**Kick-off: hard case for twin-lens units**

Owners of classic twin-lens film cameras carry a spare lens unit loose in a bag, and its caps come off. We will sell a hard, lidded carrying case for it, in the manner of a binocular case. It must look right beside a camera of that age, and wear well rather than look worn out. It is a premium accessory: looks and feel come before cost, but it must still earn its keep at 5,000 a year.

**What goes in.** The capped lens unit is 105 mm long, 60 mm wide and 65 mm tall, with half-round ends, and weighs up to 400 g. It stands upright. It may slide no more than 2 mm in any direction, and must touch no bare metal. With the lid open, at least 10 mm of it must stand clear for the fingers.

**Size and mass.** The closed case, with all its fittings, goes into a bag compartment of 150 x 95 x 85 mm. Empty, it weighs 150 g at most.

**Use.**
- The lid stays attached and opens at least 120 degrees.
- One hand opens it, with 5 to 15 N at the fingers.
- It lasts 10,000 openings.
- People will pick up the loaded case by its open lid.
- Turned over and shaken, it stays shut with 20 N pushing on the lid from inside.

**Loads from outside.** Other kit lies on the lid: 50 N, spread over it, must not press on the lenses. Some owners add their own shoulder strap, 10 mm wide and 2 mm thick. The case must take it, and a 50 N snatch on it.

**Environment.** Outdoors, in dry weather and passing drizzle. Dust must stay out. It need not be watertight.

Processes and suppliers are open.

# The design

**What the brief comes down to**

The loaded case weighs about 0.52 kg, or 5 N. That is small. The loads that count are 50 N on the lid, 25 N at each end from a snatched strap, and 20 N on the lid from inside. The difficult part is fit: a lid has to swing past a tall lens unit with little room to spare.

**1. An oval that follows the lens unit**

A round drum would need a bore over 105 mm, and the compartment is 95 mm wide. A rectangular box fits, but it leaves four empty corners round the unit's half-round ends, and an edge turned in round a tight corner pleats. I choose an oval with half-round ends of 35 mm radius, centred 55 mm apart. The body is 125 x 70 mm, its leather stretches only 2% round the ends (0.75 / 34.25), and the unit cannot turn in it.

**2. Leather over board, wrapped and not drawn**

Vegetable-tanned leather gives the look and ages well. A moulded shell would still need covering in leather, so its moulds would be an extra.

A seamless body drawn from flat hide loses. Round the ends, its rim would start 35 + 53 = 88 mm from the centre and have to gather to 35 mm, or the hide would have to stretch instead. So the wall is a 1.5 mm strip, wrapped damp round a former and butted at the rear. A 1 mm card core behind it keeps the oval and backs the seam.

The wall's lower edge is turned in to a radius of 24 mm. The 2 mm floor board lies on it, so the unit's weight goes into the wall leather and does not hang on glue alone. A flat leather bottom fills the opening.

**3. Where to split body from lid**

The unit stands on felt 4.5 mm above the base, so its top is at 69.5 mm. The joint is at 53 mm, and a neck rises 5 mm above it. That leaves 11.5 mm of the unit to grip. A joint 2 mm higher would leave 9.5 mm, too little.

**4. A neck that the lid can swing over**

A 2 mm leather collar, glued 6 mm deep in the core, forms the neck. It centres the lid with 0.7 mm a side and makes a stepped joint against dust.

The lid turns about a line 37.1 mm behind the middle. Its front inner edge swings at 70.3 mm from there, and the neck's top corner lies at √(69.6² + 5²) = 69.8 mm. The gap is 0.5 mm, to be proved on samples, as bending leather is no true pivot. A 10 mm neck would seal better, but its corner would lie at 70.3 mm and touch.

The lid's 1 mm split-leather core lands on the top edges of wall and card. With five 8 mm wells cut in it, 282 mm of its edge line remains at the weakest level: 50 / 282 = 0.18 N/mm².

**5. A leather hinge**

A pinned metal hinge would fix the lid's place and fight the neck, since wrapped leather varies in size. A 2 mm leather flap lets the lid find its seat. Three rivets hold it to the lid and two to the body, in rows 23 mm apart, so the lid cannot swivel. The lower two straddle the wall's seam and tie it.

About 15 mm of leather bends between the rows. At 120 degrees its radius is 15 / 2.09 = 7.2 mm, and the hidden face, on the outside of the bend, stretches 14%.

**6. A press stud on a tab**

A buckle needs two hands. A 15 mm press stud closes with a thumb and opens when a finger lifts the tab's tip. It holds 16 N, so the tip needs 16 x 22 / 36 = 10 N. From inside, 20 N on the lid puts 20 x 37.1 / 77.2 = 10 N on the stud, sideways, where a stud grips best. The price is bulk: the cap stands 8 mm out from the wall.

**7. Holding the unit still**

Two firm foam wedges, one at each end, touch the unit and take up its play along the length. Their ramps lead the unit in. The collar and the 2 mm felt lining leave 1 mm across the width, from mouth to foot, and the felt pad under the lid leaves 1.5 mm above. With a 1.5 mm lining and 1 mm of play between the rests, the foot could shift √(1² + 2² + 1.5²) = 2.7 mm from corner to corner; with the thicker lining alone, still 2.1 mm. Felt covers every rivet tail and washer.

**8. Loops for the owner's strap**

The strap runs down through two loops at one end, under the base and up through two at the other. The base takes the weight and the loops guide it. Each loop is 8 mm wide and blocked to a flat crown 2.1 mm off the wall. If the strap is snatched outward, an upper loop takes 25 N on two rivets. Its legs slant at 50 degrees, so each pulls with 12.5 / sin 50° = 16 N: 16 / ((8 - 3.1) x 1.5) = 2.2 N/mm² beside a hole.

**Making 5,000 a year**

- Body wall and lid band: strips wrapped damp on formers, which turn the edge and press in the creases; then trimmed and pierced. Both need rounded turned edges and an open rear seam.
- Cores, collar and linings: strips cut on steel-rule dies and wrapped on oval mandrels. They must be plain sleeves. The joints of cores and linings lie away from the leather's seam.
- Boards, bottom, lid top, floor lining and lid pad: flat ovals from steel-rule dies.
- Hinge, tab and loops: die-cut with their holes, then shaped over forms. The hinge's edge crease is ironed in by hand.
- Lens rests: lengths sawn from foam strip of one section.
- Bought: 15 semi-tubular steel rivets of 3 mm in three lengths, for grips of 4.0, 4.6 and 5.0 mm; 15 M3 washers; one press stud with a long post for the 2.5 mm shell.

The holes in the leather place the rivets. Those in the card are 4.5 mm, so it may lie 0.75 mm off after wrapping.

**Order of assembly**

1. Glue the floor board into the core, the damp wall round both, and the bottom into the turned edge.
2. Rivet on the loops, set the stud and its post, and rivet the hinge to the body.
3. Glue in the floor lining, body lining, rests and collar, which cover the metal.
4. Glue the lid board on the lid core. Open the band at its seam, glue it round both, and glue in the lid top.
5. Rivet the tab to the lid, set socket and cap, and glue in the pad.
6. Seat the lid, open it, rivet the hinge to it over a horn anvil, and glue in its lining.

**Check against the brief**

The model does not yet have the changes required below before release: its rests only touch the unit, and only at its foot, and their thickness has not been set to hold it through a brisk lift.

- Sliding, 2 mm at most: 1.8 mm worked out. The unit can move 1 mm across and 1.5 mm up, which makes √(1² + 1.5²) = 1.8 mm from corner to corner; to be measured on samples, as felt can vary by the 0.2 mm to spare and the foam can give. The unit's top misses the limit: the rests hold only the foot closely, so once their foam gives by 0.2 mm, the top can rock 2 x 65 x 1.5 / 105 = 1.9 mm lengthwise, which with the play across makes √(1.9² + 1²) = 2.1 mm. The rests' upright faces must reach higher.
- No bare metal inside: met.
- Grip, 10 mm: met, 11.5 mm.
- Compartment: met, 132 x 83 x 75 mm over loops, rivet heads and snap.
- Mass, 150 g: estimated at 123 g; to be tested on the scales.
- Lid attached: met. Opening 120 degrees: to be tested; the hinge folds to about 170, but the lid passes the neck and the lens unit with only 0.5 mm to spare.
- Opening with one hand, at 5 to 15 N: 10 N worked out; to be tested, as the tab's own stiffness adds to it.
- 10,000 openings: to be tested, with a loaded lift by the lid at the end.
- Lifting by the open lid: missed, as the case can hang tilted by about 70 degrees and the unit might slide out. The mouth still points upward then, so 4 x cos 70° = 1.4 N draws the unit in, but a jerk could throw it out. Before release, the rests must hold it through a brisk lift, yet let it sink home by its own 4 N, also after 10,000 openings; their thickness has to be found on samples, and the unit will need a firmer pull to come out. The hinge, when new, is strong enough: 5 N on 41 mm² of it at its lower rivets is 0.12 N/mm², where such leather bears 10 or more, and two 3 mm shanks bear on the wall with 5 / (2 x 3 x 1.5) = 0.6 N/mm². With the case tilted, the pull is mostly outward; even if all of it were, each washer would press on 23 mm² of card with 2.5 / 23 = 0.11 N/mm².
- Staying shut at 20 N: to be tested.
- 50 N on the lid: to be tested. Taken as a simple beam across the width, with a modulus of 2,000 N/mm², the board sags about 1.2 mm of the 1.5 mm available. The glued leather helps.
- Strap: it passes, with only 0.1 mm to spare in thickness. The 50 N snatch is to be tested, as just 2.4 mm of leather lies between each loop hole and the edge.
- Dust and drizzle: to be tested. The card softens if it is soaked.
- Looks and wear: to be judged on samples.
- Cost: not costed. Bench times and suppliers' prices at 5,000 a year must be set against the selling price before release.

**Trade-offs I accept**

- Hinge and snap make the case 83 mm wide on a 70 mm body.
- The wall is 4.5 mm thick throughout, with its lining or the collar.
- The wall's turned edge gathers by about 30% round the ends (24 against 34.25 mm). The first samples must be checked for pleats.

design.py (build123d, millimetres) builds the pieces and their assembly, and ends with product, the parts list, where each made piece names the folder of its shop programs. Its other words: bodies: what moves as one, the first standing still; joins: how the copies of a body hold; joints: a tree, each at 0 in the pose drawn; after: joints that move first; holds_by: the pair that keeps a setting, or hand, or load; stops: copies that meet at the end of a range; order: each copy with the way it comes from, and how far; show: about six seconds of the product at work; set: formed after fitting; flexes: a piece that bends as the hinge; limbs: a latch, tab or flap that bends as part of its piece; carries: the load of its use; yearly: how many are made in a year; spec: the ratings, loads, sizes and flows of such a product.

FILE: design.py
"""Hard leather case for a twin-lens unit. The rear, with the hinge, faces -y."""
import math

from build123d import *


# The oval: two half rounds, their centres SPAN apart
SPAN, RADIUS, HEIGHT = 55, 35, 75
JOINT = 53  # where the lid lands on the body
SEAM = 0.25  # gap of a butt seam
REAR_SEAM = (0, -1)  # x and side
CORE_SEAM, LINING_SEAM = (20, 1), (-22, -1)  # set away from the leather's seam
CREASE_DEEP, CREASE_EDGE = 0.3, 2.5  # lines pressed into the damp leather
RUN_ON = 6  # a formed edge runs on so far before it is trimmed
LENS_L, LENS_PLAY = 105, 0  # the lens unit between the rests, which touch it; the lined room is 66.5 high and 61 wide

# Stock
HIDE, THICK_HIDE, SPLIT_HIDE = 1.5, 2, 1  # vegetable-tanned
CARD, BOARD = 1, 2  # millboard
FELT, THICK_FELT, THIN_FELT = 1, 2, 0.5

# Body
HEEL_R = 4
BOTTOM_R = 24  # the wall is turned in under the floor board as far as this
CORE_FOOT = 2.5  # the core ends in the heel
FIELD_X, FIELD_Z, FIELD_L, FIELD_H, FIELD_R = 22.5, 12, 27, 6, 1  # field pressed into the rear
NECK, NECK_LAP, NECK_PLAY = 5, 6, 0.7  # the lid's front swings past the collar with 0.5 to spare
REST_W, REST_LAND, REST_H, REST_TIP = 12, 12, 40, 0.3  # upright for REST_LAND, then a ramp of 10 degrees
CORE_R = RADIUS - HIDE
BORE_R = CORE_R - CARD
ROOM_R = BORE_R - THICK_FELT
FLOOR = HIDE + BOARD

# Lid
LID_BORE_R = BORE_R + NECK_PLAY
LID_CORE_R = LID_BORE_R + SPLIT_HIDE
LID_R = LID_CORE_R + HIDE
RIM_H, RIM_R, RIM_FLARE, BOARD_OVERHANG = 6, 2.3, 1.2, 0.5  # the band swells where it is turned over the lid board
EDGE_FLARE = 0.4  # and stands out below its crease
TOP_R, BORDER_R = 30, 32.8  # the top panel, and the line pressed into the rim round it
CEILING = HEIGHT - HIDE - BOARD
LID_LINING_Z = 59  # its edge swings past the lens unit with 0.5 to spare

# Semi-tubular rivets, each rolled over a washer ISO 7089 M3
RIVET_D, RIVET_HOLE, HEAD_D, HEAD_H, HEAD_RIM = 3, 3.1, 6, 1.7, 0.4
TAIL_D, TAIL_H, TAIL_BORE, TAIL_DEEP = 4.5, 0.4, 2.1, 1.2
WASHER_BORE, WASHER_D, WASHER_T = 3.2, 7, 0.5
WASHER_RISE = 0.1  # a flat washer stands off the hollow of a round end
CORE_HOLE = 4.5  # the wall's holes place the rivets; the card may lie 0.75 off after wrapping
WASHER_WELL = 8  # in the lid's core, so that washer and tail lie under a flat lining
SHELL = HIDE + CARD

# Press stud 15 mm with a long post; it holds 16 N, which is 10 N at the tab's tip
SNAP_Z, SNAP_HOLE = 36, 3.5
SNAP_CAP, SNAP_DOME, SNAP_SOCKET, SNAP_DEEP, SNAP_TUBE = 15, 2, 12.8, 3.5, 3.3
SNAP_BEAD, SNAP_STUD, SNAP_BASE, SNAP_FLANGE = 6, 12.5, 11, 0.6
SNAP_TALL, SNAP_WEB, SNAP_CLINCH, SNAP_CLINCH_H = 2.5, 0.4, 3.9, 0.35
SNAP_WIRE, SNAP_CATCH = 0.6, 0.2

# Hinge; a path is the (distance from the middle, height) of a strip's middle layer
LID_ROW, LID_PITCH, BODY_ROW, BODY_PITCH = 64.5, 15, 41.5, 17
CORNER_R, FOLD_R, SEAT = 4.6, 10, 4  # it lies flat for SEAT beside each row of rivets
BEAD_W, BEAD_LINE, BEAD_DEEP = 1.1, 0.4, 0.2  # a crease sets a bead off round its edge
ON_BODY, ON_LID = RADIUS + THICK_HIDE / 2, LID_R + THICK_HIDE / 2
ON_JOINT = ON_LID + EDGE_FLARE
HINGE_PATH = [(ON_BODY, BODY_ROW - CORNER_R), (ON_BODY, BODY_ROW + SEAT), (ON_JOINT, JOINT), (ON_LID, LID_ROW - SEAT), (ON_LID, LID_ROW + CORNER_R)]

# Closure tab on the front
TAB_PITCH, TAB_TIP, TAB_ROOT = 15, 22, 58
TAB_W = TAB_PITCH + 2 * CORNER_R
ON_SNAP = ON_BODY + SNAP_FLANGE + SNAP_DEEP
TAB_PATH = [(ON_SNAP, TAB_TIP), (ON_SNAP, SNAP_Z + SNAP_CAP * 0.75), (ON_LID, TAB_ROOT), (ON_LID, LID_ROW + CORNER_R)]

# Strap loops
LOOP_W, LOOP_ANGLE, LOOP_LOW, LOOP_HIGH = 8, 18, 13, 43
LOOP_GAP, LOOP_SEAT, LOOP_LEAN, LOOP_R = 2.1, 3.2, 50, 2.3  # blocked to pass a shoulder strap of 10 x 2 or 12 x 1.5
ENDS = (180, 0)

HINGE_LID_HOLES = [(i * LID_PITCH, LID_ROW) for i in (-1, 0, 1)]
HINGE_BODY_HOLES = [(i * BODY_PITCH / 2, BODY_ROW) for i in (-1, 1)]
TAB_HOLES = [(i * TAB_PITCH / 2, LID_ROW) for i in (-1, 1)]
UP, DOWN = (Align.CENTER, Align.CENTER, Align.MIN), (Align.CENTER, Align.CENTER, Align.MAX)


# Seats of the rivets and the press stud, at distance r from the middle, with z pointing outward
def rear(holes, r):
    return [Location((x, -r, z), (90, 0, 0)) for x, z in holes]


def front(holes, r):
    return [Location((x, r, z), (-90, 0, 0)) for x, z in holes]


def snap_seat(r):
    return front([(0, SNAP_Z)], r)[0]


def at_end(turn, z):
    return Rot(Z=turn) * Pos(SPAN / 2, 0, z)


def loop_seats(r):
    return [Rot(Z=side * LOOP_ANGLE) * Pos(X=r) * Rot(Y=90) for side in (-1, 1)]


def end_seats(r):
    return [at_end(turn, z) * seat for z in (LOOP_HIGH, LOOP_LOW) for turn in ENDS for seat in loop_seats(r)]


def body_seats(r):
    return rear(HINGE_BODY_HOLES, r) + end_seats(r)


def lid_seats(r):
    return rear(HINGE_LID_HOLES, r) + front(TAB_HOLES, r)


WALL_HOLES = {RIVET_HOLE: body_seats(RADIUS), SNAP_HOLE: [snap_seat(RADIUS)]}
BAND_HOLES = {RIVET_HOLE: lid_seats(LID_R)}

# Wrapped strips: outer radius, thickness, lower and upper edge, seam, holes
BODY_CORE = (CORE_R, CARD, CORE_FOOT, JOINT, CORE_SEAM, {CORE_HOLE: [*body_seats(CORE_R), snap_seat(CORE_R)]})
COLLAR = (BORE_R, THICK_HIDE, JOINT - NECK_LAP, JOINT + NECK, REAR_SEAM, {})
BODY_LINING = (BORE_R, THICK_FELT, FLOOR + FELT, JOINT - NECK_LAP, LINING_SEAM, {})
LID_CORE = (LID_CORE_R, SPLIT_HIDE, JOINT, CEILING, CORE_SEAM, {WASHER_WELL: lid_seats(LID_CORE_R)})
LID_LINING = (LID_BORE_R, THIN_FELT, LID_LINING_Z, CEILING - THIN_FELT, LINING_SEAM, {})

# Turned rings: the corners of the outside as (distance from the middle, height), their radius, the pressed lines, holes
BODY_WALL = ([(RADIUS, JOINT), (RADIUS, 0), (BOTTOM_R + HIDE, 0)], HEEL_R, [(RADIUS, JOINT - CREASE_EDGE)], WALL_HOLES)
LID_BAND = ([(LID_R + EDGE_FLARE, JOINT), (LID_R, JOINT + CREASE_EDGE), (LID_R, HEIGHT - RIM_H), (LID_R + RIM_FLARE, HEIGHT), (TOP_R + HIDE, HEIGHT)],
            RIM_R, [(LID_R, JOINT + CREASE_EDGE), (BORDER_R, HEIGHT)], BAND_HOLES)


def oval(r, thick, z=0):
    with BuildPart() as panel:
        with BuildSketch(Plane.XY.offset(z)):
            SlotCenterToCenter(SPAN, 2 * r)
        extrude(amount=thick)
    return panel.part


def run_round(section):
    """A section, drawn as (distance from the middle, height), run round the oval."""
    with BuildPart() as ring:
        with BuildSketch(Plane.YZ.offset(-SPAN / 2)) as start:
            add(section)
        extrude(amount=SPAN)
        revolve(start.sketch, Axis((-SPAN / 2, 0, 0), (0, 0, 1)), 180)
        add(ring.part.rotate(Axis.Z, 180))
    return ring.part


def strip_section(r0, r1, z0, z1):
    with BuildSketch() as section:
        Polygon((r0, z0), (r1, z0), (r1, z1), (r0, z1), align=None)
    return section.sketch


def pierced(section, holes):
    with BuildPart() as ring:
        add(run_round(section))
        for d, seats in holes.items():
            with Locations(*seats):
                Hole(d / 2, depth=SHELL)
    return ring.part


def sleeve(r, thick, z0, z1, seam, holes):
    """A strip wrapped round the oval, its ends butted."""
    with BuildPart() as strip:
        add(pierced(strip_section(r - thick, r, z0, z1), holes))
        with Locations((seam[0], seam[1] * r, z0)):
            Box(SEAM, r, z1 - z0, align=UP, mode=Mode.SUBTRACT)
    return strip.part


def outside(corners, radius):
    """A turned ring's outer line, run on past the joint, and the section that it bounds, with a boss in the ring's opening."""
    edge, end = Vector(corners[0]), Vector(corners[-1])
    foot = edge + (edge - Vector(corners[1])).normalized() * RUN_ON
    boss = end.Y + math.copysign(RUN_ON, end.Y - edge.Y)
    with BuildSketch() as section:
        with BuildLine():
            line = FilletPolyline(foot, *corners[1:], radius=radius)
            Polyline(end, (end.X, boss), (-HIDE, boss), (-HIDE, foot.Y), foot)
        make_face()
        fillet(section.vertices().sort_by_distance(end)[0], CREASE_DEEP)
    return line, section.sketch


def seam_groove(line, size):
    path = Plane.YZ.rotated((0, 0, 180)) * Wire(line.edges())
    with BuildPart() as groove:
        with BuildSketch(Plane(path @ 0, z_dir=path % 0)):
            Circle(size)
        sweep(path=path)
    return groove.part


def turned_ring(corners, radius, lines, holes):
    """A strip wrapped round the oval, one edge turned in, its ends eased and butted at the rear."""
    line, outline = outside(corners, radius)
    groove = seam_groove(line, CREASE_DEEP)
    with BuildSketch() as section:
        add(outline)
        add(offset(outline, -HIDE, mode=Mode.PRIVATE), mode=Mode.SUBTRACT)
        add(strip_section(0, 2 * RADIUS, *sorted((JOINT, corners[-1][1]))), mode=Mode.INTERSECT)
        with Locations(*lines):
            Circle(CREASE_DEEP, mode=Mode.SUBTRACT)
    with BuildPart() as ring:
        add(pierced(section.sketch, holes))
        with Locations((0, -RADIUS)):
            Box(SEAM, RADIUS, HEIGHT, align=UP, mode=Mode.SUBTRACT)
        add(groove, mode=Mode.SUBTRACT)
    return ring.part


def field(behind=0):
    """The hollow that is pressed into the rear, or the wider one that lies so far behind it."""
    with BuildPart() as hollow:
        with BuildSketch(Plane.XZ):
            with Locations((FIELD_X, FIELD_Z)):
                RectangleRounded(FIELD_L + 2 * behind, FIELD_H + 2 * behind, FIELD_R + behind)
        extrude(amount=2 * RADIUS)
        add(oval(RADIUS - CREASE_DEEP - behind, JOINT), mode=Mode.SUBTRACT)
        fillet(hollow.edges().filter_by(lambda e: e.bounding_box().min.Y > -RADIUS), CREASE_DEEP + behind)
    return hollow.part


def flap(path, outline):
    """A piece of the thick leather, bent along path and cut to outline, on the +y side."""
    start, fold = Vector(0, *path[0]), Vector(0, *path[1])
    with BuildPart() as strip:
        with BuildLine(Plane.YZ):
            FilletPolyline(*path, radius=FOLD_R)
        with BuildSketch(Plane(start, x_dir=(1, 0, 0), z_dir=fold - start)):
            Rectangle(SPAN, THICK_HIDE)
        sweep()
        with BuildSketch(Plane.XZ):
            add(outline)
        extrude(amount=-2 * RADIUS, mode=Mode.INTERSECT)
    return strip.part


def hinge_outline(high=LID_ROW):
    with BuildSketch() as outline:
        Polygon(*HINGE_BODY_HOLES, (LID_PITCH, high), (-LID_PITCH, high), align=None)
        offset(amount=CORNER_R)
    return outline.sketch


def tab_outline(high=LID_ROW):
    with BuildSketch() as outline:
        with Locations((0, TAB_TIP + TAB_W / 2)):
            Circle(TAB_W / 2)
            Rectangle(TAB_W, high + CORNER_R - TAB_TIP - TAB_W / 2, align=(Align.CENTER, Align.MIN))
        fillet(outline.vertices().group_by(Axis.Y)[-1], CORNER_R)
    return outline.sketch


def make_body_wall():
    ring = turned_ring(*BODY_WALL)
    with BuildPart() as wall:
        add(ring)
        add(field(), mode=Mode.SUBTRACT)
    return wall.part


def make_bottom():  # it fills the opening inside the turned edge
    return oval(BOTTOM_R, HIDE)


def make_body_core():  # its top edge is dyed and sealed; its foot and the floor board's corner bed 0.4 into the heel
    return sleeve(*BODY_CORE)


def make_floor_board():  # it plugs the core and lies on the wall's turned edge
    return oval(BORE_R, BOARD)


def make_collar():  # it rises above the wall as the neck that centres the lid
    return sleeve(*COLLAR)


def make_body_lining():  # it is rubbed down over the washers and rivet tails
    return sleeve(*BODY_LINING)


def make_floor_lining():
    return oval(BORE_R, FELT)


def rest_section():
    face = (LENS_L + LENS_PLAY - SPAN) / 2
    return [(face, 0), (ROOM_R, 0), (ROOM_R, REST_H), (ROOM_R - REST_TIP, REST_H), (face, REST_LAND)]


def make_lens_rest():  # a wedge that leads the lens unit in and takes up its end play
    with BuildPart() as rest:
        with BuildSketch(Plane.XZ):
            Polygon(*rest_section(), align=None)
        extrude(amount=REST_W / 2, both=True)
    return rest.part


def make_lid_band():
    return turned_ring(*LID_BAND)


def make_lid_top():
    return oval(TOP_R, HIDE)


def make_lid_core():  # it backs the band down to its edge and lands with it on the body
    return sleeve(*LID_CORE)


def make_lid_board():  # it lies on the core and fills the band's turned rim
    return oval(LID_CORE_R + BOARD_OVERHANG, BOARD)


def make_lid_lining():
    return sleeve(*LID_LINING)


def make_lid_pad():
    return oval(LID_BORE_R, THIN_FELT)


def make_hinge():  # it leaves the die plain, and its crease is ironed in by hand at the bench
    with BuildSketch() as crease:
        add(hinge_outline())
        bead = offset(amount=-BEAD_W)
        add(offset(bead, -BEAD_LINE, mode=Mode.PRIVATE), mode=Mode.SUBTRACT)
    with BuildPart() as hinge:
        add(flap(HINGE_PATH, hinge_outline()))
        add(Pos(Y=THICK_HIDE - BEAD_DEEP) * flap(HINGE_PATH, crease.sketch), mode=Mode.SUBTRACT)
        with Locations(*front(HINGE_LID_HOLES + HINGE_BODY_HOLES, ON_LID)):
            Hole(RIVET_HOLE / 2)
    return hinge.part


def make_closure_tab():
    with BuildPart() as tab:
        add(flap(TAB_PATH, tab_outline()))
        with Locations(*front(TAB_HOLES, ON_LID)):
            Hole(RIVET_HOLE / 2)
        with Locations(snap_seat(ON_SNAP)):
            Hole(SNAP_HOLE / 2)
    return tab.part


def loop_path():
    """Half of a loop's middle layer: its rivet, the knee beside the head, and the shoulder of the flat crown."""
    seat = loop_seats(RADIUS + HIDE / 2)[1].position
    knee = seat + Vector(0, -LOOP_SEAT).rotate(Axis.Z, LOOP_ANGLE)
    crown = RADIUS + LOOP_GAP + HIDE / 2
    return [seat, knee, Vector(crown, knee.Y - (crown - knee.X) / math.tan(math.radians(LOOP_LEAN)))]


def make_strap_loop():
    seat, knee, shoulder = loop_path()
    with BuildPart() as loop:
        with BuildLine():
            FilletPolyline(seat, knee, shoulder, (shoulder.X, 0), radius=LOOP_R)
        with BuildSketch(Plane(seat, x_dir=(0, 0, 1), z_dir=knee - seat)):
            Rectangle(LOOP_W, HIDE)
        sweep()
        with Locations(loop_seats(RADIUS + HIDE / 2)[1]):
            Cylinder(LOOP_W / 2, HIDE, arc_size=180, align=(Align.CENTER, Align.MIN, Align.CENTER))
            Hole(RIVET_HOLE / 2, depth=HIDE)
        mirror(about=Plane.XZ)
    return loop.part


def rivet(grip):
    """A domed semi-tubular rivet as set, its tail rolled over."""
    with BuildPart() as body:
        with BuildSketch(Plane.XZ):
            with BuildLine():
                Polyline((0, HEAD_H), (0, TAIL_DEEP - grip), (TAIL_BORE / 2, TAIL_DEEP - grip), (TAIL_BORE / 2, -grip))
                SagittaArc((TAIL_D / 2, -grip), (TAIL_BORE / 2, -grip), TAIL_H)
                Polyline((TAIL_D / 2, -grip), (RIVET_D / 2, -grip), (RIVET_D / 2, 0), (HEAD_D / 2, 0), (HEAD_D / 2, HEAD_RIM))
                TangentArc((0, HEAD_H), (HEAD_D / 2, HEAD_RIM), tangent=(1, 0))
            make_face()
        revolve(axis=Axis.Z)
    return body.part


def make_bright_rivet():
    return rivet(THICK_HIDE + HIDE + WASHER_T)


def make_long_rivet():
    return rivet(THICK_HIDE + SHELL + WASHER_T)


def make_loop_rivet():
    return rivet(HIDE + SHELL + WASHER_RISE + WASHER_T)


def make_washer():
    with BuildPart() as washer:
        Cylinder(WASHER_D / 2, WASHER_T, align=UP)
        Hole(WASHER_BORE / 2)
    return washer.part


def make_snap_cap():  # z = 0 on the tab's outer face
    with BuildPart() as cap:
        Cylinder(SNAP_CAP / 2, SNAP_DOME, align=UP)
        fillet(cap.edges().group_by(Axis.Z)[-1], SNAP_DOME * 0.85)
        Cylinder(SNAP_TUBE / 2, THICK_HIDE + SNAP_WEB, align=DOWN)
        with Locations((0, 0, -THICK_HIDE - SNAP_WEB)):
            Cylinder(SNAP_CLINCH / 2, SNAP_CLINCH_H, align=DOWN)  # riveted over inside the socket
    return cap.part


def make_snap_socket():  # z = 0 on the tab's inner face
    with BuildPart() as socket:
        Cylinder(SNAP_SOCKET / 2, SNAP_DEEP / 2, align=DOWN)
        fillet(socket.edges(), 0.22 * SNAP_DEEP)
        Cylinder(SNAP_BEAD / 2 + 0.9, SNAP_DEEP, align=DOWN)
        fillet(socket.edges().group_by(Axis.Z)[0], 0.4)
        Hole(SNAP_TUBE / 2 + 0.03)
        with Locations((0, 0, -SNAP_WEB)):  # room for the stud's head
            Cylinder(SNAP_BEAD / 2 + 0.08, SNAP_DEEP, align=DOWN, mode=Mode.SUBTRACT)
        with Locations((0, 0, SNAP_WIRE - SNAP_DEEP)):  # the ring spring, which closes under that head
            Torus(SNAP_BEAD / 2 - SNAP_CATCH + SNAP_WIRE / 2, SNAP_WIRE / 2)
    return socket.part


def make_snap_stud():  # z = 0 on the body wall
    with BuildPart() as stud:
        with Locations((0, 0, SNAP_FLANGE + SNAP_TALL)):
            Cylinder(SNAP_BEAD / 2, 0.6 * SNAP_TALL, align=DOWN)
            fillet(stud.edges(), 0.25 * SNAP_TALL)
            Cylinder(SNAP_BEAD / 2 - 0.35, SNAP_TALL, align=DOWN)  # the neck under the head
            Cylinder(SNAP_CLINCH / 2 + 0.05, SNAP_CLINCH_H, align=DOWN, mode=Mode.SUBTRACT)
        Cylinder(SNAP_STUD / 2, SNAP_FLANGE, align=UP)
        fillet(stud.edges().group_by(Axis.Z)[0], SNAP_FLANGE / 2)
        Hole(SNAP_TUBE / 2 + 0.03)
    return stud.part


def make_snap_post():  # z = 0 inside the core
    long = SHELL + SNAP_FLANGE + SNAP_TALL
    with BuildPart() as post:
        Cylinder(SNAP_BASE / 2, SNAP_FLANGE, align=DOWN)
        fillet(post.edges().group_by(Axis.Z)[0], SNAP_FLANGE / 2)
        Cylinder(SNAP_TUBE / 2, long, align=UP)
        with Locations((0, 0, long)):
            Cylinder(SNAP_CLINCH / 2, SNAP_CLINCH_H, align=DOWN)  # rolled over inside the stud
        Hole(SNAP_TUBE / 2 - SNAP_WEB)
    return post.part

if __name__ == "__main__":
    loop, rest, washer = make_strap_loop(), make_lens_rest(), make_washer()
    bright_rivet, long_rivet, loop_rivet = make_bright_rivet(), make_long_rivet(), make_loop_rivet()
    assembly = Compound(children=[
        Location() * make_body_wall(),  # Body wall-1
        Location() * make_bottom(),  # Bottom-1
        Location() * make_body_core(),  # Body core-1
        Pos(Z=HIDE) * make_floor_board(),  # Floor board-1
        Pos(Z=FLOOR) * make_floor_lining(),  # Floor lining-1
        Location() * make_body_lining(),  # Body lining-1
        Location() * make_collar(),  # Collar-1
        *[at_end(turn, FLOOR + FELT) * rest for turn in ENDS],  # Lens rest
        *[at_end(turn, LOOP_HIGH) * loop for turn in ENDS],  # Upper loop
        *[at_end(turn, LOOP_LOW) * loop for turn in ENDS],  # Lower loop
        *[seat * loop_rivet for seat in end_seats(RADIUS + HIDE)],  # Loop rivet
        Location() * make_lid_band(),  # Lid band-1
        Pos(Z=CEILING + BOARD) * make_lid_top(),  # Lid top-1
        Location() * make_lid_core(),  # Lid core-1
        Pos(Z=CEILING) * make_lid_board(),  # Lid board-1
        Pos(Z=CEILING - THIN_FELT) * make_lid_pad(),  # Lid pad-1
        Location() * make_lid_lining(),  # Lid lining-1
        Rot(Z=180) * make_hinge(),  # Hinge-1
        Location() * make_closure_tab(),  # Closure tab-1
        *[seat * long_rivet for seat in rear(HINGE_BODY_HOLES, RADIUS + THICK_HIDE)],  # Long rivet
        *[seat * bright_rivet for seat in lid_seats(LID_R + THICK_HIDE)],  # Bright rivet
        *[seat * washer for seat in rear(HINGE_BODY_HOLES, BORE_R - WASHER_T) + lid_seats(LID_CORE_R - WASHER_T)],  # Washer
        *[seat * washer for seat in end_seats(BORE_R - WASHER_RISE - WASHER_T)],  # Washer
        snap_seat(ON_SNAP + THICK_HIDE / 2) * make_snap_cap(),  # Snap cap-1
        snap_seat(ON_SNAP - THICK_HIDE / 2) * make_snap_socket(),  # Snap socket-1
        snap_seat(RADIUS) * make_snap_stud(),  # Snap stud-1
        snap_seat(BORE_R) * make_snap_post(),  # Snap post-1
    ])

BROWN, TAN, GREEN = "#433124 leather", "#a25f3d leather", "#2f4636 felt"
SNAP = {"bought": "ring-spring press stud 15 mm with long post, brass, for 2 to 3 mm, opens at 16 N", "material": "brass", "finish": "nickel"}
LOOPS = ["Upper loop-1", "Upper loop-2", "Lower loop-1", "Lower loop-2"]
LONG = ["Long rivet-1", "Long rivet-2"]

BRIGHT = [f"Bright rivet-{n}" for n in range(1, 6)]
DARK = [f"Loop rivet-{n}" for n in range(1, 9)]
WASHERS = [f"Washer-{n}" for n in range(1, 16)]
LID = ["Lid band-1", "Lid top-1", "Lid core-1", "Lid board-1", "Lid pad-1", "Lid lining-1", "Closure tab-1", "Snap cap-1", "Snap socket-1",
       *BRIGHT, *WASHERS[2:7]]
LID_OPEN, LID_SHOWN, TAB_BACK, TAB_PEEL = 170, 120, 90, 35


def put(copies, way, travel=40):
    return {"put": copies if isinstance(copies, list) else [copies], "from": list(way), "travel": travel}


product = {
    "name": "Leather case for a twin-lens unit",
    "yearly": 5000,
    "pieces": {
        "Body wall": {"folder": "body_wall", "material": "leather", "finish": BROWN},
        "Bottom": {"folder": "bottom", "material": "leather", "finish": BROWN},
        "Body core": {"folder": "body_core", "material": "card", "finish": "#6b4a32 card"},
        "Floor board": {"folder": "floor_board", "material": "card", "finish": "card"},
        "Floor lining": {"folder": "floor_lining", "material": "felt", "finish": GREEN},
        "Body lining": {"folder": "body_lining", "material": "felt", "finish": GREEN},
        "Collar": {"folder": "collar", "material": "leather", "finish": BROWN},
        "Lens rest": {"folder": "lens_rest", "material": "foam", "finish": "#2f4636 foam"},
        "Upper loop": {"folder": "strap_loop", "material": "leather", "finish": TAN},
        "Lower loop": {"folder": "strap_loop", "material": "leather", "finish": BROWN},
        "Lid band": {"folder": "lid_band", "material": "leather", "finish": BROWN},
        "Lid top": {"folder": "lid_top", "material": "leather", "finish": BROWN},
        "Lid core": {"folder": "lid_core", "material": "leather", "finish": BROWN},
        "Lid board": {"folder": "lid_board", "material": "card", "finish": "card"},
        "Lid pad": {"folder": "lid_pad", "material": "felt", "finish": GREEN},
        "Lid lining": {"folder": "lid_lining", "material": "felt", "finish": GREEN},
        "Hinge": {"folder": "hinge", "material": "leather", "finish": TAN},
        "Closure tab": {"folder": "closure_tab", "material": "leather", "finish": TAN},
        "Bright rivet": {"bought": "semi-tubular rivet 3 x 6, 6 mm domed head, nickel-plated steel, grips 3.9 to 4.2", "material": "steel", "finish": "nickel", "grams": 0.5, "set": True},
        "Long rivet": {"bought": "semi-tubular rivet 3 x 7, 6 mm domed head, nickel-plated steel, grips 4.9 to 5.2", "material": "steel", "finish": "nickel", "grams": 0.5, "set": True},
        "Loop rivet": {"bought": "semi-tubular rivet 3 x 6.5, 6 mm domed head, painted steel, grips 4.4 to 4.7", "material": "steel", "finish": "#54392f paint", "grams": 0.5, "set": True},
        "Washer": {"bought": "ISO7089 M3"},
        "Snap cap": {**SNAP, "grams": 0.7, "set": True},
        "Snap socket": {**SNAP, "grams": 0.75},
        "Snap stud": {**SNAP, "grams": 0.6},
        "Snap post": {**SNAP, "grams": 0.45, "set": True},
    },
    "bodies": {"body": ["Body wall-1"], "lid": LID},
    "joins": [
        *[[f"{a}-1", f"{b}-1", "glue"] for a, b in [
            ("Floor board", "Body core"), ("Body wall", "Body core"), ("Body wall", "Floor board"), ("Bottom", "Floor board"),
            ("Floor lining", "Floor board"), ("Body lining", "Body core"), ("Collar", "Body core"),
            ("Lid board", "Lid core"), ("Lid band", "Lid core"), ("Lid band", "Lid board"), ("Lid top", "Lid board"),
            ("Lid pad", "Lid board"), ("Lid lining", "Lid core")]],
        *[[f"Lens rest-{n}", lining, "glue"] for n in (1, 2) for lining in ("Body lining-1", "Floor lining-1")],
        *[[name, washer, "stake"] for name, washer in zip(LONG + BRIGHT + DARK, WASHERS)],
        *[[name, LOOPS[n // 2], "stake"] for n, name in enumerate(DARK)],
        *[[name, "Hinge-1", "stake"] for name in LONG + BRIGHT[:3]],
        *[[name, "Closure tab-1", "stake"] for name in BRIGHT[3:]],
        ["Snap cap-1", "Snap socket-1", "stake"], ["Snap post-1", "Snap stud-1", "stake"],
    ],
    # The leather bends over the whole span between its rivet rows, not about one line
    "joints": [{"name": "lid", "type": "hinge", "on": "body", "moves": "lid", "at": [0, -ON_JOINT, JOINT], "axis": [1, 0, 0],
                "range": [0, LID_OPEN], "flexes": "Hinge-1", "after": {"tab": TAB_PEEL}, "holds_by": "hand"}],
    "limbs": [{"name": "tab", "of": "Closure tab-1", "box": [[-TAB_W, RADIUS - 1, TAB_TIP - 1], [TAB_W, ON_SNAP + THICK_HIDE, TAB_ROOT]],
               "at": [0, ON_LID, TAB_ROOT], "axis": [1, 0, 0], "range": [0, TAB_BACK], "with": ["Snap cap-1", "Snap socket-1"],
               "holds_by": ["Snap socket-1", "Snap stud-1"]}],
    # Wide open, the lid hangs in the folded hinge, whose rivet heads meet its other half; this stop is soft and not listed
    "stops": [{"joint": "lid", "at": 0, "between": ["Lid core-1", "Body wall-1"]},
              {"joint": "tab", "at": 0, "between": ["Snap socket-1", "Snap stud-1"]}],
    # The wall and the band go onto their glued cores damp; the band opens at its seam to pass the lid board
    "order": [
        {"put": ["Floor board-1"]},
        put("Body core-1", (0, 0, 1), 70), put("Body wall-1", (0, 0, -1), 70), put("Bottom-1", (0, 0, -1)),
        put(LOOPS[0::2], (-1, 0, 0)), put(LOOPS[1::2], (1, 0, 0)),
        *[step for name, washer, seat in zip(DARK, WASHERS[7:], end_seats(RADIUS))
          for step in (put(washer, -Plane(seat).z_dir, 15), put(name, Plane(seat).z_dir, 15))],
        put("Snap stud-1", (0, 1, 0), 15), put("Snap post-1", (0, -1, 0), 15),
        put("Hinge-1", (0, -1, 0)), put(WASHERS[:2], (0, 1, 0), 15), put(LONG, (0, -1, 0), 15),
        *[put(name, (0, 0, 1), 70) for name in ("Floor lining-1", "Body lining-1", ["Lens rest-1", "Lens rest-2"], "Collar-1")],
        {"group": "lid", "steps": [
            {"put": ["Lid core-1"]},
            *[put(name, (0, 0, 1)) for name in ("Lid board-1", "Lid band-1", "Lid top-1")],
            put("Closure tab-1", (0, 1, 0)), put(WASHERS[5:7], (0, -1, 0), 15), put(BRIGHT[3:], (0, 1, 0), 15),
            put("Snap socket-1", (0, -1, 0), 15), put("Snap cap-1", (0, 1, 0), 15),
            put(WASHERS[2:5], (0, 1, 0), 15), put("Lid pad-1", (0, 0, -1), 25)]},
        put("@lid", (0, 0, 1), 60),  # the tab is held peeled back, to pass the stud
        put(BRIGHT[:3], (0, -1, 0), 15), put("Lid lining-1", (0, 0, -1), 25),  # both with the lid open, the rivets over a horn anvil
    ],
    "show": [{"move": {"tab": TAB_PEEL}, "seconds": 0.8}, {"move": {"lid": LID_SHOWN}, "seconds": 2.2},
             {"move": {"lid": 0}, "seconds": 2.2}, {"move": {"tab": 0}, "seconds": 0.8}],
    "carries": [{"on": ["Lid top-1"], "newtons": 50}, {"on": ["Floor lining-1"], "newtons": 4}],
    "spec": {"size": [132, 83, 75], "grams": 123,
             "loads": [{"on": "Upper loop-1", "newtons": 25, "way": [-1, 0, 0]}, {"on": "Upper loop-2", "newtons": 25, "way": [1, 0, 0]}]},
}
